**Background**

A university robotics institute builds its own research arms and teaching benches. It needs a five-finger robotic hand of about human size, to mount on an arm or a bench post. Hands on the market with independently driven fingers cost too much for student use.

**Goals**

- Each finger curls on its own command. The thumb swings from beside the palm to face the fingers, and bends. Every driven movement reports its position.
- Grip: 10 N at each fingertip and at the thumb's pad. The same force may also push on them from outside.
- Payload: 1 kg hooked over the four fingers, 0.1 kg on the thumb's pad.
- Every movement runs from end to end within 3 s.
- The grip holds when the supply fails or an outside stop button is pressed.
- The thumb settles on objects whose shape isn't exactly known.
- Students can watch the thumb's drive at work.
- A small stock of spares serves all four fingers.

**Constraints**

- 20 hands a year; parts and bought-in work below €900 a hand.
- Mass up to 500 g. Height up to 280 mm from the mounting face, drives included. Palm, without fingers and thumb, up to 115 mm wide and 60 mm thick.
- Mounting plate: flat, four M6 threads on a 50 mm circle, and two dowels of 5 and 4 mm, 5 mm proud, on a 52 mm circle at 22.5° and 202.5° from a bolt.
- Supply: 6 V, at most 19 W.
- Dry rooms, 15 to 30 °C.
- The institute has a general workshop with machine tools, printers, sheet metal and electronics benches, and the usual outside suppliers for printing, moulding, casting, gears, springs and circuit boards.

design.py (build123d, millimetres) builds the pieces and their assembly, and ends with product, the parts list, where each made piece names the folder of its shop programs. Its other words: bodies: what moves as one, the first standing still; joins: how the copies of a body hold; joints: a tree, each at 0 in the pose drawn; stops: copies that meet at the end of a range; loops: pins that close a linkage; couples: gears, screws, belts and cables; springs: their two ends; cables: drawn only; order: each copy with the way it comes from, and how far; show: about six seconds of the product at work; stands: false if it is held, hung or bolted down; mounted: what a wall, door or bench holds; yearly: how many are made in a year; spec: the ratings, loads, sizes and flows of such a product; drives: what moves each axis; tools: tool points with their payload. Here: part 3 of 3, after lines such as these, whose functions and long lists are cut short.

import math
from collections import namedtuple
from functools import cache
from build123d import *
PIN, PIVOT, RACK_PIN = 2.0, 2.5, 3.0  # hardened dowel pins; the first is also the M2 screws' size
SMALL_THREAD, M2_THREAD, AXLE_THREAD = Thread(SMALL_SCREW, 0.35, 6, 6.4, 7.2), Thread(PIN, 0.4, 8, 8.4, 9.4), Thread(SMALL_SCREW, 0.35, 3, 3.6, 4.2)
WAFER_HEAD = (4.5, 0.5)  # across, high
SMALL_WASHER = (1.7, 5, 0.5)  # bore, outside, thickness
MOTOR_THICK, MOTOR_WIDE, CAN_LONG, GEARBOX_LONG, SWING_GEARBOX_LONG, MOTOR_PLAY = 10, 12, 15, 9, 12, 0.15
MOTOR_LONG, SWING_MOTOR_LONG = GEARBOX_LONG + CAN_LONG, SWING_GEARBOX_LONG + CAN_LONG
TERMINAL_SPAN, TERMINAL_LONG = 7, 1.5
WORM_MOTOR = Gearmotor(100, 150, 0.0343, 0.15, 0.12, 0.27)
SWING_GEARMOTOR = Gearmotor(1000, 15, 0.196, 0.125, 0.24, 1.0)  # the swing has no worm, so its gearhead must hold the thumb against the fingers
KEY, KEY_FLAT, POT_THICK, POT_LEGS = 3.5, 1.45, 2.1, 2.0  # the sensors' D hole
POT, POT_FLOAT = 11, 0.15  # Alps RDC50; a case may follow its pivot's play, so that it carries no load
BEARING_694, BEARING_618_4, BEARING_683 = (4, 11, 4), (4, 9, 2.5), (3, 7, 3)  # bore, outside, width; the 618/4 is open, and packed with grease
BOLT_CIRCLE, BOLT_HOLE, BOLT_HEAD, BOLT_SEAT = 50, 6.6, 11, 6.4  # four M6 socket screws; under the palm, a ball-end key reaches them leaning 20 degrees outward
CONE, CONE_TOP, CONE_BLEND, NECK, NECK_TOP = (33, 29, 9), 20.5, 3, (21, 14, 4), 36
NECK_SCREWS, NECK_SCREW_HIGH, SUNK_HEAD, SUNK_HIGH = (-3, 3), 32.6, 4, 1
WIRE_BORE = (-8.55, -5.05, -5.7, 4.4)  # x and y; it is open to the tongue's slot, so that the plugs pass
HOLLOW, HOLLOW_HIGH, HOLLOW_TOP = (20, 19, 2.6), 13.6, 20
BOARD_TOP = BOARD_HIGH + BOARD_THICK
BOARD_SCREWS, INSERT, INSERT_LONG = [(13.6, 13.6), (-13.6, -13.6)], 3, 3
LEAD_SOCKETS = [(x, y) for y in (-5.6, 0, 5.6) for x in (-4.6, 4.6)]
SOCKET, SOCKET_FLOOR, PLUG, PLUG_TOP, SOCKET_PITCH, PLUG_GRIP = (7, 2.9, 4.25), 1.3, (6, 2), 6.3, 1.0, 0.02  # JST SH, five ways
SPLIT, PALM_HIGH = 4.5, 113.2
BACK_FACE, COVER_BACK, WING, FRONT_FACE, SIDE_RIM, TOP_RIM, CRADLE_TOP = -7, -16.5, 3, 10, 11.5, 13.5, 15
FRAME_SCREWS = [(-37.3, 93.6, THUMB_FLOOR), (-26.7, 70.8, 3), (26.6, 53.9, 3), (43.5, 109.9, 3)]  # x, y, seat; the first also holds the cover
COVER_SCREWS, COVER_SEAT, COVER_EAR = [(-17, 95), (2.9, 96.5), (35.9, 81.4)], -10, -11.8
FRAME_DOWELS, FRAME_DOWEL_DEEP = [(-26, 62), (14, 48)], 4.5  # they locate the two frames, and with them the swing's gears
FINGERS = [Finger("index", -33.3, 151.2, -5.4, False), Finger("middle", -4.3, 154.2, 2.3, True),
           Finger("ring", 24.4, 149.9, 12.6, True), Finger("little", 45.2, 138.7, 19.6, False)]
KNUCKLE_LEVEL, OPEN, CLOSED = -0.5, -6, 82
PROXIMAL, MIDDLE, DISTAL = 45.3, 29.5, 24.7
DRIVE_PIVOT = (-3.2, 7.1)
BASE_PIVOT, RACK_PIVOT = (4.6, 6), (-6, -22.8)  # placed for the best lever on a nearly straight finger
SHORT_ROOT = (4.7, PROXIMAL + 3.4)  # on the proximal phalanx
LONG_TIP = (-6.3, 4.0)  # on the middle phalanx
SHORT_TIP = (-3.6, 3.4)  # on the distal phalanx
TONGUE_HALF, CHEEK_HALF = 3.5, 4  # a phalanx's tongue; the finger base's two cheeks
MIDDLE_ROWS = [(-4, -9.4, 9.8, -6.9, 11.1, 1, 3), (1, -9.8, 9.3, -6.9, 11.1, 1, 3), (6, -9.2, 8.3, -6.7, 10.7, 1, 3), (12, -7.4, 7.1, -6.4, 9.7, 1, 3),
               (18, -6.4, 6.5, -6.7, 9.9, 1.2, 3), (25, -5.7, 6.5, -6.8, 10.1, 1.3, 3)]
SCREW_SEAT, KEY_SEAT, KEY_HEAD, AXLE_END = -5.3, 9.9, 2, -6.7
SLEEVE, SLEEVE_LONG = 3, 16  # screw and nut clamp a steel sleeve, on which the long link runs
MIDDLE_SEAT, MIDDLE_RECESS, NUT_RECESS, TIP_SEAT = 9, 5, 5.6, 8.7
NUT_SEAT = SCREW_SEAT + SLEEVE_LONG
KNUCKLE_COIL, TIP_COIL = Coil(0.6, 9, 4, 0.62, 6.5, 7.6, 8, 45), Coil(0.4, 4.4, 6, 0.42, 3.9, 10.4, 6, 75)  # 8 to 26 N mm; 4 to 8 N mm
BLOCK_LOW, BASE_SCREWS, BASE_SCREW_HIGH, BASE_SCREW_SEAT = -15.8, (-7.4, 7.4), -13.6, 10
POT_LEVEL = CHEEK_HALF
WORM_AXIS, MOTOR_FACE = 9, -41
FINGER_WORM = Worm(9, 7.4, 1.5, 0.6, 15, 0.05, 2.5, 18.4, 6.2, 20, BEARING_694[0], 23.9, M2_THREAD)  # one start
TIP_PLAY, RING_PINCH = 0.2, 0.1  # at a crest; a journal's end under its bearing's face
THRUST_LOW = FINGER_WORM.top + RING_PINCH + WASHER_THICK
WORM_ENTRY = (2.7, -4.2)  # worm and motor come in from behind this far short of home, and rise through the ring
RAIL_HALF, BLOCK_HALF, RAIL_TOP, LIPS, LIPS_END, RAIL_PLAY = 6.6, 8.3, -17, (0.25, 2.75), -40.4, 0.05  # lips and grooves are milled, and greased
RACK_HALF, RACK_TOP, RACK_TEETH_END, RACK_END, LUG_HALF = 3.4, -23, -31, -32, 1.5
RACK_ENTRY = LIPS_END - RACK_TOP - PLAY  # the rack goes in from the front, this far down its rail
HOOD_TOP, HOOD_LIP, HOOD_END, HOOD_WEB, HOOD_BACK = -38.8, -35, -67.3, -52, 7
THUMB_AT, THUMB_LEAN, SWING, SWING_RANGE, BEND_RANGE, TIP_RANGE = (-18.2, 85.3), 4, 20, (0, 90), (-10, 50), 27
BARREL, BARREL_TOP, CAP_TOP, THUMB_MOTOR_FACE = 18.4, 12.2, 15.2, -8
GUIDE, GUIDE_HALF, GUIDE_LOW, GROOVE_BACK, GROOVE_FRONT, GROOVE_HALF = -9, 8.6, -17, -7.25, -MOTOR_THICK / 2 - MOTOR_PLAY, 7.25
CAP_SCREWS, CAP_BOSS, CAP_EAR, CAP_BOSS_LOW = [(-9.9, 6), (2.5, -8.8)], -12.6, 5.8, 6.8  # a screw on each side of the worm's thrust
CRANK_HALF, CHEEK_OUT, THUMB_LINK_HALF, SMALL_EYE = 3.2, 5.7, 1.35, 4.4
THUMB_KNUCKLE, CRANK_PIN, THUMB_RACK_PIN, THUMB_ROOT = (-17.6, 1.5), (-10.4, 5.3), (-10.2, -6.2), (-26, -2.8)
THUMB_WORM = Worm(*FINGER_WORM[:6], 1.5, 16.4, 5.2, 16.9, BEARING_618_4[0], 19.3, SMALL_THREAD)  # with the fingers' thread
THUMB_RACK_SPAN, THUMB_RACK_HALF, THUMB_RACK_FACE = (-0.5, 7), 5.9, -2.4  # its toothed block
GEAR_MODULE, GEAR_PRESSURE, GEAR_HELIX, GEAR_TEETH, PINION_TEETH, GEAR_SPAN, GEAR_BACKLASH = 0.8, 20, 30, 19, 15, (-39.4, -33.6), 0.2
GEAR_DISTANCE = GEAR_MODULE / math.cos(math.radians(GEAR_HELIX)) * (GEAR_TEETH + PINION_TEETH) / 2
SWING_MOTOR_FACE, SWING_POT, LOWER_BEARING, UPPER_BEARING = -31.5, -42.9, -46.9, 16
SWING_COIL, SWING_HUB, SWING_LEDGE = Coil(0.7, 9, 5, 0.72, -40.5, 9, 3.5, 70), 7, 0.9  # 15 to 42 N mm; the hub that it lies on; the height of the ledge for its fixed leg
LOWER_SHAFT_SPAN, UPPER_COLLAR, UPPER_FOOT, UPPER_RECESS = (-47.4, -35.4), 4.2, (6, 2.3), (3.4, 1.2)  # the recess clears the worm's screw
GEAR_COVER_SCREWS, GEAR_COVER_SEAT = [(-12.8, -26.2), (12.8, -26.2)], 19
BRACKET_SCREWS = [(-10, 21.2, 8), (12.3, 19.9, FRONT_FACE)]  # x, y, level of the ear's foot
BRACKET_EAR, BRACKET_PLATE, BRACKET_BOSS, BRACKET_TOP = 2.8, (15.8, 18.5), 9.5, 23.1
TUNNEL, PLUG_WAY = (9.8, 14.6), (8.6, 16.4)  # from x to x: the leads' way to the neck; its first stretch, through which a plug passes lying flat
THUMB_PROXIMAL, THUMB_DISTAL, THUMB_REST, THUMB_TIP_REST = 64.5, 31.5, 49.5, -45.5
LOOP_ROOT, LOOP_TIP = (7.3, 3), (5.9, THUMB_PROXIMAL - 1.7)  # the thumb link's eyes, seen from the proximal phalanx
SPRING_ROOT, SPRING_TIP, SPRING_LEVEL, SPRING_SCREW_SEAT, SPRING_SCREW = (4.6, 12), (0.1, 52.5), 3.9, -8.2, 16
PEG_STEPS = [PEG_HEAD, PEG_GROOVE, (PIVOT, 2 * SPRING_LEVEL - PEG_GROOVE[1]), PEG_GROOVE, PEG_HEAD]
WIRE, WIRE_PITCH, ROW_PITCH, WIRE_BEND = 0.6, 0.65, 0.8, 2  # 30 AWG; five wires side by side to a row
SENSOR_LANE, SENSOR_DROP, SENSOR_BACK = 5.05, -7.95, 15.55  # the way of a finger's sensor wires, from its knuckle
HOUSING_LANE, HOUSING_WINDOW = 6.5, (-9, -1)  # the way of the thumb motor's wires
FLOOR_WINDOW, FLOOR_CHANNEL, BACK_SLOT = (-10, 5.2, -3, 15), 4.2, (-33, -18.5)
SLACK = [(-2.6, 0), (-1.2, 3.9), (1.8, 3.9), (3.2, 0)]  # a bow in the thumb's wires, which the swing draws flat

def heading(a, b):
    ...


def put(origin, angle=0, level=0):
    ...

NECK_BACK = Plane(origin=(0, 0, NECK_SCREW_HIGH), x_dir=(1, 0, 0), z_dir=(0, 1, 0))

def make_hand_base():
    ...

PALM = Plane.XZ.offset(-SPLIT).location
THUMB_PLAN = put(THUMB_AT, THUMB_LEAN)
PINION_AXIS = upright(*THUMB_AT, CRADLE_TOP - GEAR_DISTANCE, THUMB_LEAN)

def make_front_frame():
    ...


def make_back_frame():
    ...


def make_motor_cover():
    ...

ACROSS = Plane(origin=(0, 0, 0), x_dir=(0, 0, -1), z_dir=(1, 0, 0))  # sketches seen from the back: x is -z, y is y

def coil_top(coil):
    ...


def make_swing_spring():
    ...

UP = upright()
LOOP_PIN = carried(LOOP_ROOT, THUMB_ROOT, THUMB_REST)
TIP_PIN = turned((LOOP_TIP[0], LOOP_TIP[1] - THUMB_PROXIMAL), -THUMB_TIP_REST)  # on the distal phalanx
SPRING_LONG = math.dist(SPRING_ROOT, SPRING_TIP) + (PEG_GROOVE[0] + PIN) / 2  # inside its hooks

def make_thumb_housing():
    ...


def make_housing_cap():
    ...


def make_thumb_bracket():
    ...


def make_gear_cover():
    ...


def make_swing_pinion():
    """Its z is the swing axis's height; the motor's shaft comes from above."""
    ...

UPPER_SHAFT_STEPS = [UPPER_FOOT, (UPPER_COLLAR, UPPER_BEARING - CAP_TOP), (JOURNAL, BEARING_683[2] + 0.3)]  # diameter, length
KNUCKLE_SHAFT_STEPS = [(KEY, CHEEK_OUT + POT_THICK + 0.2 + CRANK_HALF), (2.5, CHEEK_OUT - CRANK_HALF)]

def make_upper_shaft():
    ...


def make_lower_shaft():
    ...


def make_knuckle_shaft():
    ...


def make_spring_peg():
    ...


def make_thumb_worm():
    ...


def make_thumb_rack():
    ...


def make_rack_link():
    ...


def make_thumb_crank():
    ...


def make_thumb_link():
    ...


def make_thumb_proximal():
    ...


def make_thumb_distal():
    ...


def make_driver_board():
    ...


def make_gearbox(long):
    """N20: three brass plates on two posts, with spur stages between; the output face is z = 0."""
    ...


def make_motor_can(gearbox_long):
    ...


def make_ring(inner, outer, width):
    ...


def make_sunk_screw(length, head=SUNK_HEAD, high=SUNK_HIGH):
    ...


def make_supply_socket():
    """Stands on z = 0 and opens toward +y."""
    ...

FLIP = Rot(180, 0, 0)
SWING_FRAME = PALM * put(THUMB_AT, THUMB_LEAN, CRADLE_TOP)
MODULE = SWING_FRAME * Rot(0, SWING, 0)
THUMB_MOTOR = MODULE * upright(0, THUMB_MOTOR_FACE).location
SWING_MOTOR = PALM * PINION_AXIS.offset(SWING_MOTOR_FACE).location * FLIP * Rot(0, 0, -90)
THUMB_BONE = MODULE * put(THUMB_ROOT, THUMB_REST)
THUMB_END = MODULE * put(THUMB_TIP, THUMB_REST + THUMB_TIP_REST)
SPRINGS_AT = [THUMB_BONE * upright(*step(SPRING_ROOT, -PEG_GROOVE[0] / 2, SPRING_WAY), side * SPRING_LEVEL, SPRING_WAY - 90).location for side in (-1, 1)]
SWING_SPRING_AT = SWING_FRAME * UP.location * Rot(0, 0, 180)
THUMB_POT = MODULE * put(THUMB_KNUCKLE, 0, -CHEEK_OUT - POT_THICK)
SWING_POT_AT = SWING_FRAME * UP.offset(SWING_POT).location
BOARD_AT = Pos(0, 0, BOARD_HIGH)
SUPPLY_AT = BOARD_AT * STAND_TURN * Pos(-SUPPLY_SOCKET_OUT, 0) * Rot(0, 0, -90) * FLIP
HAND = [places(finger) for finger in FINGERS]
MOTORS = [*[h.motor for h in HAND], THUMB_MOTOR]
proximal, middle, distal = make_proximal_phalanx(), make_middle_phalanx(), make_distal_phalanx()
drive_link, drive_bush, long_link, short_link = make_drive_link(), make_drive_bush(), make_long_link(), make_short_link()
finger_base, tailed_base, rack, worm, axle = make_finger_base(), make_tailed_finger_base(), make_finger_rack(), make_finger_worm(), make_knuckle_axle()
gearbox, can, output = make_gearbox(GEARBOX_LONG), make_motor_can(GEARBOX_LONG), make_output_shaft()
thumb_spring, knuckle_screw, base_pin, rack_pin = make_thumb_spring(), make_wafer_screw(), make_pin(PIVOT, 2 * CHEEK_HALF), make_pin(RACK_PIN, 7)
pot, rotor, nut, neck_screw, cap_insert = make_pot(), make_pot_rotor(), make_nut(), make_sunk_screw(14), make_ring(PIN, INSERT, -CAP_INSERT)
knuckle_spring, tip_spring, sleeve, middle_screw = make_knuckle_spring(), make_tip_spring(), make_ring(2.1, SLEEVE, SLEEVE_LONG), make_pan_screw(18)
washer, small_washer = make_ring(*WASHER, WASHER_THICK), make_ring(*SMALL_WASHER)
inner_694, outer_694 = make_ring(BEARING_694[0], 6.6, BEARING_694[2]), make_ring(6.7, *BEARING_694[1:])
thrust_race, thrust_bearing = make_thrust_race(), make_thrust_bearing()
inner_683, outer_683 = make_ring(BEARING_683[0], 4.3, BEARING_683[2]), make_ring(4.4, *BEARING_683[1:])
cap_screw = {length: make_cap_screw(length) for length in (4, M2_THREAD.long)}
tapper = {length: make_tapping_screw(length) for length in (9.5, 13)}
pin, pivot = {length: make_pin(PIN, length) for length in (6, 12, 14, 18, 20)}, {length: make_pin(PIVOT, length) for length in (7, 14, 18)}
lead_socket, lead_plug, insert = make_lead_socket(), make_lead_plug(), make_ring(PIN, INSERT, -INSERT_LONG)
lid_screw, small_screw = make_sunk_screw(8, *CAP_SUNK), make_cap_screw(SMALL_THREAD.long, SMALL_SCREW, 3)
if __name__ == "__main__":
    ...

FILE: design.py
    thumb_bearings = [MODULE * UP.offset(height).location for height in (UPPER_BEARING, LOWER_BEARING)]
    assembly = Compound(children=[
        make_hand_base(),  # Hand base-1
        PALM * make_back_frame(),  # Back frame-1
        PALM * make_front_frame(),  # Front frame-1
        PALM * make_motor_cover(),  # Motor cover-1
        PALM * make_gear_cover(),  # Gear cover-1
        BOARD_AT * make_driver_board(),  # Driver board-1
        *[h.base * finger_base for f, h in zip(FINGERS, HAND) if not f.tail],  # Finger base
        *[h.base * tailed_base for f, h in zip(FINGERS, HAND) if f.tail],  # Tailed finger base
        *[h.base * proximal for h in HAND],  # Proximal phalanx
        *[h.middle * middle for h in HAND],  # Middle phalanx
        *[h.distal * distal for h in HAND],  # Distal phalanx
        *[h.drive * drive_link for h in HAND],  # Drive link
        *[h.long * long_link for h in HAND],  # Long link
        *[h.short * short_link for h in HAND],  # Short link
        *[h.base * rack for h in HAND],  # Finger rack
        *[h.motor * worm for h in HAND],  # Finger worm
        *[h.base * Pos(0, 0, KEY_SEAT) * axle for h in HAND],  # Knuckle axle
        *[h.base * Pos(0, 0, POT_LEVEL) * pot for h in HAND],  # Finger sensor
        *[h.base * Pos(0, 0, POT_LEVEL) * rotor for h in HAND],  # Finger sensor rotor
        *[h.motor * Pos(0, 0, FINGER_WORM.collar_end) * outer_694 for h in HAND],  # Worm bearing
        *[h.motor * Pos(0, 0, FINGER_WORM.collar_end) * inner_694 for h in HAND],  # Worm bearing inner
        *[h.motor * Pos(0, 0, FINGER_WORM.top + RING_PINCH) * washer for h in HAND],  # Worm washer
        *[h.motor * Pos(0, 0, THRUST_LOW) * cap_screw[M2_THREAD.long] for h in HAND],  # Worm screw
        *[h.motor * Pos(0, 0, THRUST_LOW) * thrust_bearing for h in HAND],  # Thrust bearing
        *[h.motor * Pos(0, 0, THRUST_LOW) * thrust_race for h in HAND],  # Thrust bearing race
        *[h.base * Pos(0, 0, AXLE_END) * FLIP * knuckle_screw for h in HAND],  # Knuckle screw

        *[h.base * knuckle_spring for h in HAND],  # Knuckle spring
        *[h.distal * tip_spring for h in HAND],  # Tip spring
        *[h.middle * Pos(*LONG_TIP, SCREW_SEAT) * sleeve for h in HAND],  # Link sleeve
        *[h.middle * Pos(*LONG_TIP, SCREW_SEAT) * FLIP * middle_screw for h in HAND],  # Middle screw
        *[h.middle * Pos(*LONG_TIP, NUT_SEAT) * nut for h in HAND],  # Middle nut
        *[h.middle * Pos(0, 0, SCREW_SEAT) * pivot[14] for h in HAND],  # Middle pin
        *[h.distal * Pos(*p, TIP_SEAT) * FLIP * pin[14] for h in HAND for p in ((0, 0), SHORT_TIP)],  # Tip pin
        *[h.base * Pos(*BASE_PIVOT, -CHEEK_HALF) * base_pin for h in HAND],  # Base pin
        *[h.base * Pos(*SHORT_ROOT, -TONGUE_HALF) * pivot[7] for h in HAND],  # Tongue pin
        *[h.base * Pos(*RACK_PIVOT, -TONGUE_HALF) * rack_pin for h in HAND],  # Rack pin
        *[h.base * Pos(*DRIVE_PIVOT, -6.8) * pivot[18] for h in HAND],  # Drive pin
        *[h.base * Pos(*DRIVE_PIVOT, -6.8) * drive_bush for h in HAND],  # Drive bush
        *[h.base * ACROSS.location * Pos(z, BASE_SCREW_HIGH, BASE_SCREW_SEAT) * tapper[9.5] for h in HAND for z in BASE_SCREWS],  # Base screw
        *[place * gearbox for place in MOTORS],  # Gearbox
        *[place * can for place in MOTORS],  # Motor
        *[place * output for place in MOTORS],  # Output shaft
        SWING_MOTOR * make_gearbox(SWING_GEARBOX_LONG),  # Swing gearbox-1
        SWING_MOTOR * make_motor_can(SWING_GEARBOX_LONG),  # Swing motor-1
        SWING_MOTOR * output,  # Swing output shaft-1
        SWING_SPRING_AT * make_swing_spring(),  # Swing spring-1
        MODULE * make_thumb_housing(),  # Thumb housing-1
        MODULE * make_housing_cap(),  # Housing cap-1
        SWING_FRAME * make_thumb_bracket(),  # Thumb bracket-1
        PALM * PINION_AXIS.location * make_swing_pinion(),  # Swing pinion-1
        MODULE * UP.offset(CAP_TOP - UPPER_SHAFT_STEPS[0][1]).location * make_upper_shaft(),  # Upper shaft-1
        MODULE * UP.offset(LOWER_SHAFT_SPAN[1]).location * FLIP * make_lower_shaft(),  # Lower shaft-1
        MODULE * put(THUMB_KNUCKLE, 0, CRANK_HALF - KNUCKLE_SHAFT_STEPS[0][1]) * make_knuckle_shaft(),  # Knuckle shaft-1
        THUMB_MOTOR * make_thumb_worm(),  # Thumb worm-1
        MODULE * make_thumb_rack(),  # Thumb rack-1
        MODULE * put(THUMB_RACK_PIN, heading(THUMB_RACK_PIN, CRANK_PIN) - 90) * make_rack_link(),  # Rack link-1
        MODULE * make_thumb_crank(),  # Thumb crank-1
        THUMB_BONE * make_thumb_link(),  # Thumb link-1
        THUMB_BONE * make_thumb_proximal(),  # Thumb proximal-1
        THUMB_END * make_thumb_distal(),  # Thumb distal-1
        *[place * thumb_spring for place in SPRINGS_AT],  # Thumb spring
        *[place * pot for place in (THUMB_POT, SWING_POT_AT * Rot(0, 0, 90))],  # Thumb sensor
        *[place * rotor for place in (THUMB_POT, MODULE * UP.offset(SWING_POT).location)],  # Thumb sensor rotor
        THUMB_MOTOR * Pos(0, 0, THUMB_WORM.collar_end) * make_ring(5.4, *BEARING_618_4[1:]),  # Thumb worm bearing-1
        THUMB_MOTOR * Pos(0, 0, THUMB_WORM.collar_end) * make_ring(BEARING_618_4[0], 5.3, BEARING_618_4[2]),  # Thumb worm bearing inner-1
        *[place * outer_683 for place in thumb_bearings],  # Thumb bearing
        *[place * inner_683 for place in thumb_bearings],  # Thumb bearing inner
        *[MODULE * Pos(*p, -3) * pin[6] for p in (THUMB_RACK_PIN, CRANK_PIN, LOOP_PIN)],  # Crank pin
        THUMB_BONE * Pos(0, 0, -10) * pin[20],  # Thumb root pin-1
        THUMB_END * Pos(0, 0, -9) * pin[18],  # Thumb tip pin-1
        THUMB_END * Pos(*TIP_PIN, -6) * pin[12],  # Thumb link pin-1
        THUMB_BONE * Pos(*SPRING_ROOT, -sum(long for _, long in PEG_STEPS) / 2) * make_spring_peg(),  # Spring peg-1
        THUMB_BONE * Pos(*SPRING_TIP, SPRING_SCREW_SEAT) * FLIP * make_sunk_screw(SPRING_SCREW),  # Spring screw-1
        THUMB_MOTOR * Pos(0, 0, THUMB_WORM.top + RING_PINCH) * small_washer,  # Thumb worm washer-1
        THUMB_MOTOR * Pos(0, 0, THUMB_WORM.top + RING_PINCH + SMALL_WASHER[2]) * small_screw,  # Thumb worm screw-1
        *[MODULE * UP.location * Pos(*p, BARREL_TOP) * cap_insert for p in CAP_SCREWS],  # Cap insert
        *[PALM * Pos(*p, -3.5) * pivot[7] for p in FRAME_DOWELS],  # Frame dowel
        *[MODULE * UP.location * Pos(*p, CAP_TOP) * lid_screw for p in CAP_SCREWS],  # Cap screw
        *[PALM * THUMB_PLAN * Pos(x, y, level + BRACKET_EAR) * tapper[9.5] for x, y, level in BRACKET_SCREWS],  # Bracket screw
        *[PALM * THUMB_PLAN * Pos(*p, GEAR_COVER_SEAT) * tapper[9.5] for p in GEAR_COVER_SCREWS],  # Gear cover screw
        PALM * Pos(*FRAME_SCREWS[0]) * tapper[13],  # Long frame screw-1
        *[PALM * Pos(*p) * tapper[9.5] for p in FRAME_SCREWS[1:]],  # Frame screw
        *[PALM * Pos(*p, COVER_SEAT) * FLIP * tapper[9.5] for p in COVER_SCREWS],  # Motor cover screw
        *[NECK_BACK.location * Pos(x, 0, NECK[1] / 2) * neck_screw for x in NECK_SCREWS],  # Neck screw
        *[BOARD_AT * Pos(*p) * FLIP * cap_screw[4] for p in BOARD_SCREWS],  # Board screw
        *[Pos(*p, BOARD_TOP) * FLIP * insert for p in BOARD_SCREWS],  # Board insert
        *[Pos(*p, BOARD_TOP) * lead_socket for p in LEAD_SOCKETS],  # Lead socket
        *[Pos(*p, BOARD_TOP) * lead_plug for p in LEAD_SOCKETS],  # Lead plug
        SUPPLY_AT * make_supply_socket(),  # Supply socket-1
    ])


# ================================================================ product

def point(place, x=0.0, y=0.0, z=0.0):
    return list((place * Pos(x, y, z)).position)


def way(place, x=0.0, y=0.0, z=0.0):
    return list((place * Pos(x, y, z)).position - place.position)


def hinge(name, on, moves, place, at=(0, 0), axis=(0, 0, 1), **more):
    return {"name": name, "type": "hinge", "on": on, "moves": moves, "at": point(place, *at), "axis": way(place, *axis), **more}


def slide(name, on, moves, place, at):
    return {"name": name, "type": "slide", "on": on, "moves": moves, "at": point(place, *at), "axis": way(place, y=1)}


def loop(first, second, place, at):
    return {"between": [first, second], "at": point(place, *at), "axis": way(place, z=1)}


def come(copies, place, x=0.0, y=0.0, z=0.0):
    """A step of the order: those copies come from that far away, in the place's own axes."""
    travel = math.hypot(x, y, z)
    return {"put": copies.split(", "), "from": way(place, x / travel, y / travel, z / travel), "travel": round(travel, 1)}


def thread_in(copies, place, *moves):
    return {"put": copies.split(", "), "path": [way(place, *move) for move in moves]}


def first(copy):
    return {"put": [copy]}


def group(name, *steps):
    return {"group": name, "steps": list(steps)}


def pair(name, n):
    return f"{name}-{2 * n - 1}, {name}-{2 * n}"


def six(name):
    return ", ".join(f"{name}-{n}" for n in range(1, 7))


FINGER_EFFICIENCY, THUMB_EFFICIENCY, GEAR_EFFICIENCY = 0.22, 0.22, 0.85  # greased, a worm passes on 0.27, and a rack's rail 0.82 of that
# Rack travel, metres a radian. A finger's runs from 0.0033 open to 0.0076 closed: its torque is given as drawn, its speed as the mean of the stroke
FINGER_ARM, FINGER_MEAN_ARM, THUMB_ARM = 0.00386, 0.0064, 0.0072


def drive(joint, by, motor, gain, mean_gain, efficiency):
    return {"joint": joint, "by": by, "rated": round(motor.rated * gain * efficiency, 3), "peak": round(motor.peak * gain * efficiency, 3), "speed": round(6 * motor.rpm / mean_gain)}


def worm_drive(joint, n, worm, arm, mean_arm, efficiency):
    gain = 2 * math.pi / (worm.lead / 1000)
    return drive(joint, [f"Motor-{n}", f"Output shaft-{n}"], WORM_MOTOR, gain * arm, gain * mean_arm, efficiency)


def torsion(copy, coil, fixed, moving, place):
    r, half = coil.mean / 2, coil.wire / 2
    return {"copy": copy, "from": [fixed, point(place, r, -coil.fixed, coil.low + half)], "to": [moving, point(place, r, coil.moving, coil_top(coil) - half)]}


def motor_unit(n):
    return f"Gearbox-{n}, Motor-{n}, Output shaft-{n}"


def each(n, names):
    return [f"{name}-{n}" for name in names.split(", ")]


bodies, joints, loops, couples, joins, drives, springs, fingers_on = {"palm": ["Back frame-1"]}, [], [], [], [], [], [], []
for n, (finger, at) in enumerate(zip(FINGERS, HAND), 1):
    f, base_copy = finger.name, f"{'Tailed finger base' if finger.tail else 'Finger base'}-{sum(g.tail == finger.tail for g in FINGERS[:n])}"
    bodies |= {f"{f} proximal": each(n, "Proximal phalanx, Knuckle axle, Finger sensor rotor, Knuckle screw, Knuckle spring, Tongue pin, Drive pin, Drive bush"),
               f"{f} middle": each(n, "Middle phalanx, Middle pin, Link sleeve, Middle screw, Middle nut"),
               f"{f} distal": each(n, "Distal phalanx, Tip spring") + pair("Tip pin", n).split(", "),
               f"{f} long link": [f"Long link-{n}"], f"{f} short link": [f"Short link-{n}"], f"{f} drive link": [f"Drive link-{n}"],
               f"{f} rack": each(n, "Finger rack, Rack pin"), f"{f} worm": each(n, "Finger worm, Output shaft, Worm bearing inner, Worm washer, Worm screw, Thrust bearing race")}
    joints += [hinge(f"{f} knuckle", "palm", f"{f} proximal", at.base, range=[OPEN, CLOSED]),
               hinge(f"{f} middle joint", f"{f} proximal", f"{f} middle", at.middle),
               hinge(f"{f} tip joint", f"{f} middle", f"{f} distal", at.distal),
               hinge(f"{f} long link", "palm", f"{f} long link", at.long),
               hinge(f"{f} short link", f"{f} proximal", f"{f} short link", at.short),
               hinge(f"{f} drive link", f"{f} proximal", f"{f} drive link", at.base, DRIVE_PIVOT),
               slide(f"{f} rack", "palm", f"{f} rack", at.base, (sum(LIPS) / 2, RACK_TEETH_END)),
               hinge(f"{f} worm", "palm", f"{f} worm", at.motor)]
    loops += [loop(f"{f} long link", f"{f} middle", at.middle, LONG_TIP), loop(f"{f} short link", f"{f} distal", at.distal, SHORT_TIP),
              loop(f"{f} drive link", f"{f} rack", at.base, RACK_PIVOT)]
    couples += [{"follows": f"{f} worm", "drive": f"{f} rack", "ratio": -360 / FINGER_WORM.lead, "between": [f"Finger worm-{n}", f"Finger rack-{n}"]}]
    joins += [[f"Base pin-{n}", base_copy, "press"], [f"Finger sensor-{n}", base_copy, "glue"], [f"Rack pin-{n}", f"Finger rack-{n}", "press"]]
    joins += [[pin_copy, f"{phalanx} phalanx-{n}", "press"] for phalanx, pins in (
        ("Proximal", each(n, "Knuckle axle, Tongue pin, Drive pin, Drive bush")), ("Middle", each(n, "Middle pin, Link sleeve")), ("Distal", pair("Tip pin", n).split(", "))) for pin_copy in pins]
    drives += [worm_drive(f"{f} knuckle", n, FINGER_WORM, FINGER_ARM, FINGER_MEAN_ARM, FINGER_EFFICIENCY)]
    springs += [torsion(f"Knuckle spring-{n}", KNUCKLE_COIL, "palm", f"{f} proximal", at.base), torsion(f"Tip spring-{n}", TIP_COIL, f"{f} middle", f"{f} distal", at.distal)]
    # Each finger is finished before the next, so that its drive pin can be pressed in from the open side.
    fingers_on += [
        group(f"{f} rack", first(f"Finger rack-{n}"), come(f"Drive link-{n}", at.base, x=-12), come(f"Rack pin-{n}", at.base, z=12)),
        thread_in(f"@{f} rack", at.base, (0, RACK_ENTRY, 0), (-25, 0, 0)),
        group(f"{f} drive", {"put": motor_unit(n).split(", ")}, come(f"Finger worm-{n}", at.motor, z=15)),
        thread_in(f"@{f} drive", at.base, (WORM_ENTRY[0], 0, 0), (0, WORM_ENTRY[1], 0), (20, 0, 0)),
        come(f"Worm bearing-{n}, Worm bearing inner-{n}", at.base, y=20), come(f"Worm washer-{n}", at.base, y=15), come(f"Worm screw-{n}", at.base, y=20),
        come(f"Thrust bearing-{n}, Thrust bearing race-{n}", at.base, y=15),
        group(f"{f} base", first(base_copy), come(f"Long link-{n}", at.long, y=15), come(f"Base pin-{n}", at.base, z=12),
              come(f"Finger sensor-{n}, Finger sensor rotor-{n}", at.base, z=8)),
        group(f"{f} tip", first(f"Distal phalanx-{n}"), thread_in(f"Tip spring-{n}", at.distal, (0, 0, -5), (0, -20, 0))),
        group(f"{f} finger", first(f"Proximal phalanx-{n}"), come(f"Drive bush-{n}", at.base, z=-12), thread_in(f"Knuckle spring-{n}", at.base, (0, 0, -7), (0, -25, 0)),
              thread_in(f"@{f} base", at.base, (3.4, -9.5, 0), (3, -6, 0), (3, -9, 0), (2, -35, 0)),
              come(f"Knuckle axle-{n}", at.base, z=22), come(f"Knuckle screw-{n}", at.base, z=-20),
              come(f"Short link-{n}", at.short, y=15), come(f"Tongue pin-{n}", at.base, z=12),
              come(f"Middle phalanx-{n}", at.middle, x=-8, y=40), come(f"Middle pin-{n}, Link sleeve-{n}", at.middle, z=22),
              come(f"Middle screw-{n}", at.middle, z=-22), come(f"Middle nut-{n}", at.middle, z=6),
              come(f"@{f} tip", at.distal, y=20), come(pair("Tip pin", n), at.distal, z=20)),
        thread_in(f"@{f} finger", at.base, (0, 2.8, 0), (35, 0, 0)), come(pair("Base screw", n), at.base, x=15), come(f"Drive pin-{n}", at.base, z=20)]

bodies |= {"thumb module": ["Thumb housing-1", "Housing cap-1", "Cap screw-1", "Cap screw-2", "Cap insert-1", "Cap insert-2", "Upper shaft-1", "Lower shaft-1", "Gearbox-5", "Motor-5",
                            "Thumb sensor-1", "Thumb sensor rotor-2", "Thumb worm bearing-1", "Thumb bearing inner-1", "Thumb bearing inner-2", "Swing spring-1"],
           "swing pinion": ["Swing pinion-1", "Swing output shaft-1"],
           "thumb crank": ["Thumb crank-1", "Knuckle shaft-1", "Thumb sensor rotor-1", "Crank pin-2", "Crank pin-3"],
           "thumb rack": ["Thumb rack-1", "Crank pin-1"], "rack link": ["Rack link-1"],
           "thumb worm": ["Thumb worm-1", "Output shaft-5", "Thumb worm bearing inner-1", "Thumb worm washer-1", "Thumb worm screw-1"],
           "thumb proximal": ["Thumb proximal-1", "Thumb root pin-1", "Thumb tip pin-1", "Spring screw-1", "Thumb spring-1", "Thumb spring-2"],
           "thumb distal": ["Thumb distal-1", "Thumb link pin-1"], "thumb link": ["Thumb link-1", "Spring peg-1"]}
# With the thumb swung flat, the controller ends its bend at 38 degrees, before it meets the palm
joints += [hinge("thumb swing", "palm", "thumb module", MODULE, axis=(0, 1, 0), range=[end - SWING for end in SWING_RANGE]),
           hinge("swing pinion", "palm", "swing pinion", PALM * PINION_AXIS.location),
           hinge("thumb knuckle", "thumb module", "thumb crank", MODULE, THUMB_KNUCKLE, (0, 0, -1), range=list(BEND_RANGE)),
           hinge("rack link", "thumb crank", "rack link", MODULE, CRANK_PIN),
           slide("thumb rack", "thumb module", "thumb rack", MODULE, (GROOVE_BACK + 1, sum(THUMB_RACK_SPAN) / 2)),
           hinge("thumb worm", "thumb module", "thumb worm", THUMB_MOTOR),
           hinge("thumb root", "thumb crank", "thumb proximal", THUMB_BONE),
           hinge("thumb tip", "thumb proximal", "thumb distal", THUMB_END, axis=(0, 0, -1), range=[0, TIP_RANGE]),
           hinge("thumb link", "thumb crank", "thumb link", THUMB_BONE, LOOP_ROOT)]
loops += [loop("rack link", "thumb rack", MODULE, THUMB_RACK_PIN), loop("thumb link", "thumb distal", THUMB_END, TIP_PIN)]
couples += [{"follows": "thumb worm", "drive": "thumb rack", "ratio": -360 / THUMB_WORM.lead, "between": ["Thumb worm-1", "Thumb rack-1"]},
            {"follows": "swing pinion", "drive": "thumb swing", "ratio": -GEAR_TEETH / PINION_TEETH, "between": ["Swing pinion-1", "Thumb housing-1"]}]
joins += [[a, b, "press"] for a, b in (
    ("Thumb bearing inner-1", "Upper shaft-1"), ("Thumb bearing inner-2", "Lower shaft-1"), ("Board insert-1", "Hand base-1"), ("Board insert-2", "Hand base-1"),
    ("Frame dowel-1", "Back frame-1"), ("Frame dowel-2", "Back frame-1"), ("Crank pin-1", "Thumb rack-1"), ("Crank pin-2", "Thumb crank-1"), ("Crank pin-3", "Thumb crank-1"),
    ("Thumb root pin-1", "Thumb proximal-1"), ("Thumb tip pin-1", "Thumb proximal-1"), ("Thumb link pin-1", "Thumb distal-1"), ("Spring peg-1", "Thumb link-1"))]
joins += [[a, b, "glue"] for a, b in (
    ("Thumb worm bearing-1", "Housing cap-1"), ("Thumb bearing-1", "Thumb bracket-1"), ("Upper shaft-1", "Housing cap-1"), ("Lower shaft-1", "Thumb housing-1"),
    ("Cap insert-1", "Thumb housing-1"), ("Cap insert-2", "Thumb housing-1"), ("Thumb sensor-1", "Thumb housing-1"), ("Knuckle shaft-1", "Thumb crank-1"),
    ("Swing pinion-1", "Swing output shaft-1"), ("Swing motor-1", "Back frame-1"), ("Thumb sensor-2", "Front frame-1"))]
springs += [{"copy": f"Thumb spring-{n}", "from": ["thumb link", point(at)], "to": ["thumb proximal", point(at, z=SPRING_LONG)]} for n, at in enumerate(SPRINGS_AT, 1)]
springs += [torsion("Swing spring-1", SWING_COIL, "palm", "thumb module", SWING_SPRING_AT)]
joins += [[copy, "Driver board-1", "solder"] for copy in [*six("Lead socket").split(", "), "Supply socket-1"]] + [[f"Lead plug-{n}", f"Lead socket-{n}", "press"] for n in range(1, 7)]
SWING_GAIN = GEAR_TEETH / PINION_TEETH
drives += [worm_drive("thumb knuckle", 5, THUMB_WORM, THUMB_ARM, THUMB_ARM, THUMB_EFFICIENCY),
           drive("thumb swing", ["Swing motor-1", "Swing output shaft-1"], SWING_GEARMOTOR, SWING_GAIN, SWING_GAIN, GEAR_EFFICIENCY)]

# The two springs are hooked on their peg on the bench and go in slack with the link. Once phalanx and link are pinned to the crank, and with the distal
# phalanx folded aside, a wire fork through the open mouth draws both springs at once onto the screw; the tip joint is pinned last.
thumb_on = [
    group("thumb loop", first("Thumb link-1"), come("Spring peg-1", MODULE, z=-12), come("Thumb spring-1", MODULE, z=-8), come("Thumb spring-2", MODULE, z=8),
          come("Thumb distal-1", THUMB_BONE, y=15), come("Thumb link pin-1", MODULE, z=16)),
    group("thumb bones", first("Thumb proximal-1"), thread_in("@thumb loop", THUMB_BONE, (-2.4, 6, 0), (-0.15, 16, 0), (-1.4, 20, 0), (0, 30, 0))),
    group("thumb rack", first("Thumb rack-1"), come("Rack link-1", MODULE, x=-8), come("Crank pin-1", MODULE, z=10)),
    group("thumb drive", first("Housing cap-1"), come("Thumb worm bearing-1, Thumb worm bearing inner-1", MODULE, y=-8), come("Thumb worm-1", MODULE, y=-8),
          come("Thumb worm washer-1", MODULE, y=8), come("Thumb worm screw-1", MODULE, y=12), come("Upper shaft-1", MODULE, y=8),
          come(motor_unit(5), MODULE, y=-15), come("@thumb rack", MODULE, x=-15)),
    group("thumb top", first("Thumb bracket-1"), come("Thumb bearing-1, Thumb bearing inner-1", MODULE, y=-8)),
    group("thumb", first("Thumb housing-1"), come(pair("Cap insert", 1), MODULE, y=8), come("@thumb drive", MODULE, y=50), come(pair("Cap screw", 1), MODULE, y=12),
          come("Thumb crank-1", MODULE, x=-20), come("Crank pin-2", MODULE, z=14), come("Thumb sensor-1, Thumb sensor rotor-1", MODULE, z=-8), come("Knuckle shaft-1", MODULE, z=-18),
          come("@thumb bones", THUMB_BONE, y=15), come("Thumb root pin-1", MODULE, z=24), come("Crank pin-3", MODULE, z=14), come("Spring screw-1", MODULE, z=-20),
          come("Thumb tip pin-1", MODULE, z=22), come("Swing spring-1", MODULE, y=-10), come("Lower shaft-1", MODULE, y=-10),
          come("Thumb sensor-2, Thumb sensor rotor-2", MODULE, y=-10), come("@thumb top", MODULE, y=8)),
    come("@thumb", PALM, z=30), come("Thumb bearing-2, Thumb bearing inner-2", MODULE, y=-10), come(pair("Bracket screw", 1), PALM, z=20),
    come("Gear cover-1", PALM, z=20), come(pair("Gear cover screw", 1), PALM, z=22)]

order = [first("Back frame-1"), come(pair("Frame dowel", 1), PALM, z=10), *fingers_on,
         come("Motor cover-1", PALM, z=-15), come("Motor cover screw-1, Motor cover screw-2, Motor cover screw-3", PALM, z=-20),
         group("swing drive", {"put": ["Swing gearbox-1", "Swing motor-1", "Swing output shaft-1"]}, come("Swing pinion-1", SWING_MOTOR, z=12)), come("@swing drive", PALM, z=15),
         come("Front frame-1", PALM, z=40), come("Long frame screw-1, Frame screw-1, Frame screw-2, Frame screw-3", PALM, z=25),
         *thumb_on,
         group("stand", first("Hand base-1"), come(pair("Board insert", 1), Pos(), z=-12)), come("@stand", Pos(), z=-20), come(pair("Neck screw", 1), Pos(), y=16),
         group("board", first("Driver board-1"), come(six("Lead socket"), Pos(), z=8), come("Supply socket-1", Pos(), z=-8), come(six("Lead plug"), Pos(), z=8)),
         come("@board", Pos(), z=-20), come(pair("Board screw", 1), Pos(), z=-12)]

# ---- Wiring: five wires to an axis, two for the motor and three for the sensor ----
ROWS = ["swing", "thumb", "ring", "little", "index", "middle"]  # front to back in the trunk, and in the order of the sockets
COLOURS = ["red", "black", "orange", "white", "blue"]  # motor plus and minus; sensor supply, wiper and ground
FEEDS = {"ring": (-6, -1), "little": (-11.5, -1), "index": (-5.5, 1), "middle": (-4, 0)}  # where a finger's wires join the trunk, and from which side
CRADLE = PALM * THUMB_PLAN
NECK_LANE, FRONT_ROW, RAMP_TOP, JOG = sum(WIRE_BORE[:2]) / 2, 9.2, -35, -39.5
BESIDE_MOTOR, BESIDE_BARREL = 2.4, -GUIDE_HALF - WIRE / 2 - 0.05


def spot(place, x=0.0, y=0.0, z=0.0):
    return (place * Pos(x, y, z)).position


def run(body, corners):
    """A wire's points and headings along straight runs between the corners, which it rounds."""
    ways = [(b - a).normalized() for a, b in zip(corners, corners[1:])]
    marks = [(corners[0], ways[0])]
    for corner, before, after in zip(corners[1:], ways, ways[1:]):
        reach = max(WIRE_BEND * math.tan(math.radians(before.get_angle(after)) / 2), 0.3)
        marks += [(corner - before * reach, before), (corner + after * reach, after)]
    return [[body, [round(c, 3) for c in p], [round(c, 4) for c in d]] for p, d in [*marks, (corners[-1], ways[-1])]]


def lane(k):
    return (k - 2) * WIRE_PITCH


def in_tunnel(k, y, level):
    return spot(CRADLE, sum(TUNNEL) / 2 + lane(k), y, level)


def to_plug(row, k):
    """Down the neck and across the stand's hollow to a way of the row's plug."""
    (x, y), top = LEAD_SOCKETS[row], BOARD_TOP + PLUG_TOP
    neck = Vector(NECK_LANE + lane(k), SPLIT - FRONT_ROW + row * ROW_PITCH, HOLLOW_TOP - 1.5 + lane(k) * (x - NECK_LANE) / 25)
    return [neck, *[Vector(x + (k - 2) * SOCKET_PITCH, y, z) for z in (top + 1.4, top - 0.9)]]


def down_trunk(row, k, level):
    """From that level up the ramp through the frames, and beside the thumb's gears to the neck."""
    front, top = FRONT_ROW - row * ROW_PITCH, RAMP_TOP - row * ROW_PITCH * math.tan(math.pi / 8)
    wrist = Vector(NECK_LANE + lane(k), SPLIT - front, NECK_TOP + 4.5 - lane(k) / 4)
    return [in_tunnel(k, top + front - level, level), in_tunnel(k, top, front), in_tunnel(k, JOG - lane(k) / 4, front), wrist, *to_plug(row, k)]

def finger_wire(finger, at, k):
    row, (join, side) = ROWS.index(finger.name), FEEDS[finger.name]
    level, out = BACK_FACE - 0.5 - (row - 2) * ROW_PITCH, HOOD_END - 2 - abs(side) * (2 * WIRE_PITCH - side * lane(k))
    if k < 2:
        across = (k - 0.5) * TERMINAL_SPAN
        start = [(WORM_AXIS, MOTOR_FACE - MOTOR_LONG - TERMINAL_LONG + 0.3, across), (WORM_AXIS, out, across)]
    else:
        leg, across = (3 - k) * POT / 4, SENSOR_LANE + lane(k - 1)
        start = [(leg, -0.2 - POT / 2, POT_LEVEL + POT_THICK / 2), (leg, SENSOR_DROP, across), (SENSOR_BACK, SENSOR_DROP, across), (SENSOR_BACK, out, across)]
    return run("palm", [*[spot(at.base, *p) for p in start], in_tunnel(k, join + side * lane(k) - 2 * abs(side) * WIRE_PITCH, level), *down_trunk(row, k, level)])


def thumb_wire(k):
    """Tied to the housing up to its window, then in a free bow to the channel in the front frame."""
    x, (low, high) = WIRE_PITCH / 2 - k * WIRE_PITCH, HOUSING_WINDOW
    if k < 2:
        foot = THUMB_MOTOR_FACE - MOTOR_LONG - TERMINAL_LONG
        start = [(x, foot + 0.2 - 0.3 * k, (k - 0.5) * TERMINAL_SPAN), (x, foot - 0.45, -HOUSING_LANE), (x, low + 0.5, -HOUSING_LANE), (x, low + 4.5, BESIDE_BARREL)]
    else:
        leg, drop = THUMB_KNUCKLE[0] + (k - 3) * POT / 4, low + 0.9 + lane(k - 2)
        start = [(leg, THUMB_KNUCKLE[1] + 0.3 - POT / 2 - POT_LEGS, -CHEEK_OUT - POT_THICK / 2), (leg, drop, -CHEEK_OUT - POT_THICK / 2), (GUIDE - 1.5, drop, BESIDE_BARREL), (x, drop, BESIDE_BARREL)]
    up, over, level = FLOOR_WINDOW[0] + 2.4 - lane(k), 12.2 + lane(k), 0.9
    return (run("thumb module", [spot(MODULE, *p) for p in [*start, (x, high - 2.5, BESIDE_BARREL)]])
            + run("palm", [spot(CRADLE, up, over - 5, level + 1), spot(CRADLE, up, over, level), *[spot(CRADLE, x, over, level + rise) for x, rise in SLACK],
                           in_tunnel(k, over, level), *down_trunk(1, k, level)]))


def swing_wire(k):
    if k < 2:
        y, level = SWING_MOTOR_FACE + SWING_MOTOR_LONG + TERMINAL_LONG - 0.4 + k * WIRE_PITCH, CRADLE_TOP - GEAR_DISTANCE
        start = [spot(CRADLE, (0.5 - k) * TERMINAL_SPAN, y, level), spot(CRADLE, 5, y, level), spot(CRADLE, 8, y, BESIDE_MOTOR), in_tunnel(k, y, BESIDE_MOTOR)]
        return run("palm", [*start, *down_trunk(0, k, BESIDE_MOTOR)])
    leg = spot(CRADLE, POT / 2 + POT_LEGS - 0.2, SWING_POT + POT_THICK / 2, CRADLE_TOP + (k - 3) * POT / 4)
    return run("palm", [leg, Vector(NECK_LANE + lane(k), SPLIT - FRONT_ROW, NECK_TOP + 3.5), *to_plug(0, k)])


wires = [(k, through) for k in range(5) for through in (swing_wire(k), thumb_wire(k), *[finger_wire(finger, at, k) for finger, at in zip(FINGERS, HAND)])]

GREY, CLEAR = "#d2d2d7 plastic", "clear"
MOTOR_NAME, SWING_MOTOR_NAME = (f"N20 DC motor with {m.ratio}:1 spur gearhead, 6 V, {m.rpm} rpm, {1000 * m.rated:g} mN m, {m.amps} A, stall 0.7 A" for m in (WORM_MOTOR, SWING_GEARMOTOR))
POT_NAME = f"hollow-shaft rotary position sensor, Alps RDC50 series, 10k, {POT} mm, {KEY} mm D hole"


def made(names, material, finish):
    return {name: {"folder": name.lower().replace(" ", "_"), "material": material, "finish": finish} for name in names.split(", ")}


def forming(names, what, size, pitch, start, end):
    thread = {"male": True, "d": size, "pitch": -pitch, "from": [0, 0, start], "to": [0, 0, end]}
    return bought(names, what, finish="zinc steel", material="steel", threads=[thread])


def bought(names, what, **more):
    return {name: {"bought": what, **more} for name in names.split(", ")}


def dowels(names, diameter, length):
    return bought(names, f"hardened and ground dowel pin {diameter:g} m6 x {length}", finish="steel", material="bearing steel 100Cr6")


def pose(fingers, swing, thumb, seconds):
    return {"move": {f"{finger.name} knuckle": fingers for finger in FINGERS} | {"thumb swing": swing, "thumb knuckle": thumb}, "seconds": seconds}


THUMB_PAD = (3, THUMB_DISTAL - 5)
TIP_FORCE = 10
product = {
    "name": "Five-finger linkage hand with worm-and-rack drives",
    "yearly": 20,
    "pieces": made("Hand base, Back frame, Front frame, Motor cover, Finger base, Tailed finger base, Proximal phalanx, Middle phalanx, Distal phalanx, Long link, Short link, "
                   "Housing cap, Thumb bracket, Thumb rack, Rack link, Thumb crank, Thumb link, Thumb proximal, Thumb distal, Swing pinion", "PA12", GREY)
    | made("Finger worm, Thumb worm", "resin", GREY) | made("Thumb housing, Gear cover", "resin", CLEAR)
    | made("Drive link, Finger rack", "aluminium 6061", "aluminium")
    | made("Knuckle axle", "brass C360", "brass") | made("Drive bush, Upper shaft, Lower shaft, Knuckle shaft, Spring peg", "stainless steel 303", "stainless steel")
    | made("Thumb spring, Knuckle spring, Tip spring, Swing spring", "spring steel", "steel") | made("Driver board", "FR4", "green plastic")
    | bought("Gearbox", MOTOR_NAME, finish="brass", material="brass", grams=3.8) | bought("Motor", MOTOR_NAME, finish="zinc steel", material="steel", grams=5.5)
    | bought("Output shaft", MOTOR_NAME, finish="steel", material="steel", grams=0.7)
    | bought("Swing gearbox", SWING_MOTOR_NAME, finish="brass", material="brass", grams=4.8) | bought("Swing motor", SWING_MOTOR_NAME, finish="zinc steel", material="steel", grams=5.5)
    | bought("Swing output shaft", SWING_MOTOR_NAME, finish="steel", material="steel", grams=0.7)
    | bought("Finger sensor, Thumb sensor", POT_NAME, finish="#3038c0 plastic", material="PBT-GF30", grams=0.35)
    | bought("Finger sensor rotor, Thumb sensor rotor", POT_NAME, finish="white plastic", material="acetal (POM)", grams=0.05)
    | bought("Lead socket", "JST BM05B-SRSS-TB socket, 5 ways, 1 A", finish="#ece6d4 plastic", material="PA6", grams=0.1)
    | bought("Lead plug", "JST SHR-05V-S plug, 5 ways, 1 A", finish="white plastic", material="PBT-GF30", grams=0.1)
    | bought("Supply socket", "Molex Pico-Lock 504050-0791 socket, 7 ways, 3 A", finish="black plastic", material="PA6", grams=0.3)
    | bought("Worm bearing, Worm bearing inner", "ball bearing 694-ZZ, 4 x 11 x 4, static load 350 N", finish="steel", material="bearing steel 100Cr6")
    | bought("Thrust bearing, Thrust bearing race", "thrust ball bearing F4-9M, grooved races, 4 x 9 x 4, static axial load 640 N", finish="steel", material="bearing steel 100Cr6")
    | bought("Thumb worm bearing, Thumb worm bearing inner", "ball bearing 618/4, open, 4 x 9 x 2.5, static load 225 N, as NMB L-940", finish="steel", material="bearing steel 100Cr6")
    | bought("Thumb bearing, Thumb bearing inner", "BEARING 683")
    | bought("Knuckle screw", f"wafer-head screw M1.6 x {AXLE_THREAD.long}, head {WAFER_HEAD[0]} x {WAFER_HEAD[1]}, cross recess", finish="zinc steel", material="steel",
             threads=[{"male": True, "d": AXLE_THREAD.d, "pitch": AXLE_THREAD.pitch, "from": [0, 0, 0], "to": [0, 0, -AXLE_THREAD.long]}])
    | bought("Thumb worm screw", "ISO4762 M1.6x6") | bought("Worm screw", "ISO4762 M2x8") | bought("Worm washer", "ISO7089 M2")
    | bought("Thumb worm washer", "flat washer 1.7 x 5 x 0.5", finish="stainless steel", material="stainless steel 304")
    | bought("Middle screw", "ISO7045 M2x18") | bought("Middle nut", "ISO4032 M2") | bought("Cap screw", "ISO10642 M2x8") | bought("Cap insert", "INSERT M2x4")
    | bought("Link sleeve", f"ground spacer sleeve {SLEEVE} x 2.1 x {SLEEVE_LONG}", finish="stainless steel", material="stainless steel 304")
    | forming("Neck screw", "thread-forming countersunk screw DIN 7500 M, M2 x 14", PIN, 0.4, -SUNK_HIGH, -14)
    | forming("Spring screw", f"thread-forming countersunk screw DIN 7500 M, M2 x {SPRING_SCREW}", PIN, 0.4, -SUNK_HIGH, -SPRING_SCREW)
    | dowels("Tongue pin, Frame dowel", PIVOT, 7) | dowels("Base pin", PIVOT, 2 * CHEEK_HALF) | dowels("Rack pin", RACK_PIN, 7)
    | dowels("Middle pin", PIVOT, 14) | dowels("Drive pin", PIVOT, 18) | dowels("Tip pin", PIN, 14)
    | dowels("Crank pin", PIN, 6) | dowels("Thumb link pin", PIN, 12) | dowels("Thumb tip pin", PIN, 18) | dowels("Thumb root pin", PIN, 20)
    | bought("Base screw, Bracket screw, Gear cover screw, Frame screw, Motor cover screw", "TAPPING 2.2x9.5") | bought("Long frame screw", "TAPPING 2.2x13")
    | bought("Board screw", "ISO4762 M2x4") | bought("Board insert", "INSERT M2x3"),
    # "press": the board's inserts are set by heat, and the plugs hold by their ribs
    # "glue": the sensors lie in a bead of soft silicone; the rest is bonded. The machine screws have threadlocker, which isn't listed
    "bodies": bodies, "joins": joins, "joints": joints, "loops": loops, "couples": couples, "drives": drives,
    "stops": [{"joint": "thumb tip", "at": 0, "between": ["Thumb proximal-1", "Thumb crank-1"]},
              {"joint": "thumb tip", "at": TIP_RANGE, "between": ["Thumb distal-1", "Thumb proximal-1"]}],
    "springs": springs,
    # Rails: 6 V, 3 A with all six motors at their limit, from the bench supply through the supply socket J7 and the 3.5 A fuse F1;
    #   3.3 V, 20 mA, from the regulator U5, for the controller U4, the stop latch U6 and the six sensors.
    # Each worm drive's bridge chops at 0.56 A across its 0.27 ohm shunt, and the swing's at 0.15 A across 1 ohm, which spares its gearhead. The controller
    #   reads the shunts too: it sets the grip's force by current and bend, and cuts a blocked drive off after 0.3 s.
    # Stop button: its closed contact feeds J7.5. Pressed, it clears the latch, which turns all bridges off, and tells the controller; the five worms hold, and
    #   so does the swing's 1000:1 gearhead. Nothing moves again until the button is closed and the host has the controller set the latch.
    # Each axis has one row of five wires and one keyed plug (1, 2 motor; 3 sensor supply; 4 wiper; 5 ground). The bridges bear 1 A each. Angle and current inputs:
    #   swing J1, bridge U1 A, AIN13 and 14; thumb J2, bridge U1 B, AIN12 and 15; ring J3, bridge U2 A, AIN10 and 0;
    #   little J4, bridge U3 A, AIN8 and 2; index J5, bridge U2 B, AIN4 and 1; middle J6, bridge U3 B, AIN5 and 3.
    # The leads are made up on the bench. The fingers' and the swing's are laid into open grooves; the thumb's plug, 6 x 3, goes down the cradle's window and is
    #   drawn through the 7.8 x 4.2 tunnel with a hook from the back frame's slot. All plugs then pass the neck on edge. Only the thumb motor's two crimps
    #   go through the housing's window before they click into their plug. Ties through the back frame's tunnels take the pull off the solder tags
    # Each lead is 30 mm longer than drawn: the spare folds into the stand, so that the board can be drawn out and unplugged
    "cables": [{"d": WIRE, "finish": f"{COLOURS[k]} plastic", "through": through} for k, through in wires],
    "order": order,
    "tools": [{"on": f"Middle phalanx-{n}", "at": point(at.middle, MIDDLE_ROWS[1][1], MIDDLE_ROWS[1][0]), "payload_kg": 0.25} for n, at in enumerate(HAND, 1)]
    + [{"on": "Thumb distal-1", "at": point(THUMB_END, *THUMB_PAD), "payload_kg": 0.1}],
    "stands": False, "mounted": ["Hand base-1"],
    "show": [pose(0, 55, 42, 1.5), pose(0, 55, -5, 1.6), pose(45, 55, 12, 1.4), pose(45, 0, 0, 0.8), pose(78, 0, 0, 1.2), pose(0, 0, 0, 2.4)],
    "spec": {"grams": 423, "volts": 6, "watts": 19, "mates": [["Hand base-1", f"PCD {BOLT_CIRCLE}"]],
             "loads": [{"on": "Distal phalanx-1", "newtons": TIP_FORCE, "way": way(HAND[0].distal, x=1), "at": point(HAND[0].distal, -4, DISTAL - 5)},
                       {"on": "Thumb distal-1", "newtons": TIP_FORCE, "way": way(THUMB_END, x=-1), "at": point(THUMB_END, *THUMB_PAD)}]},
}
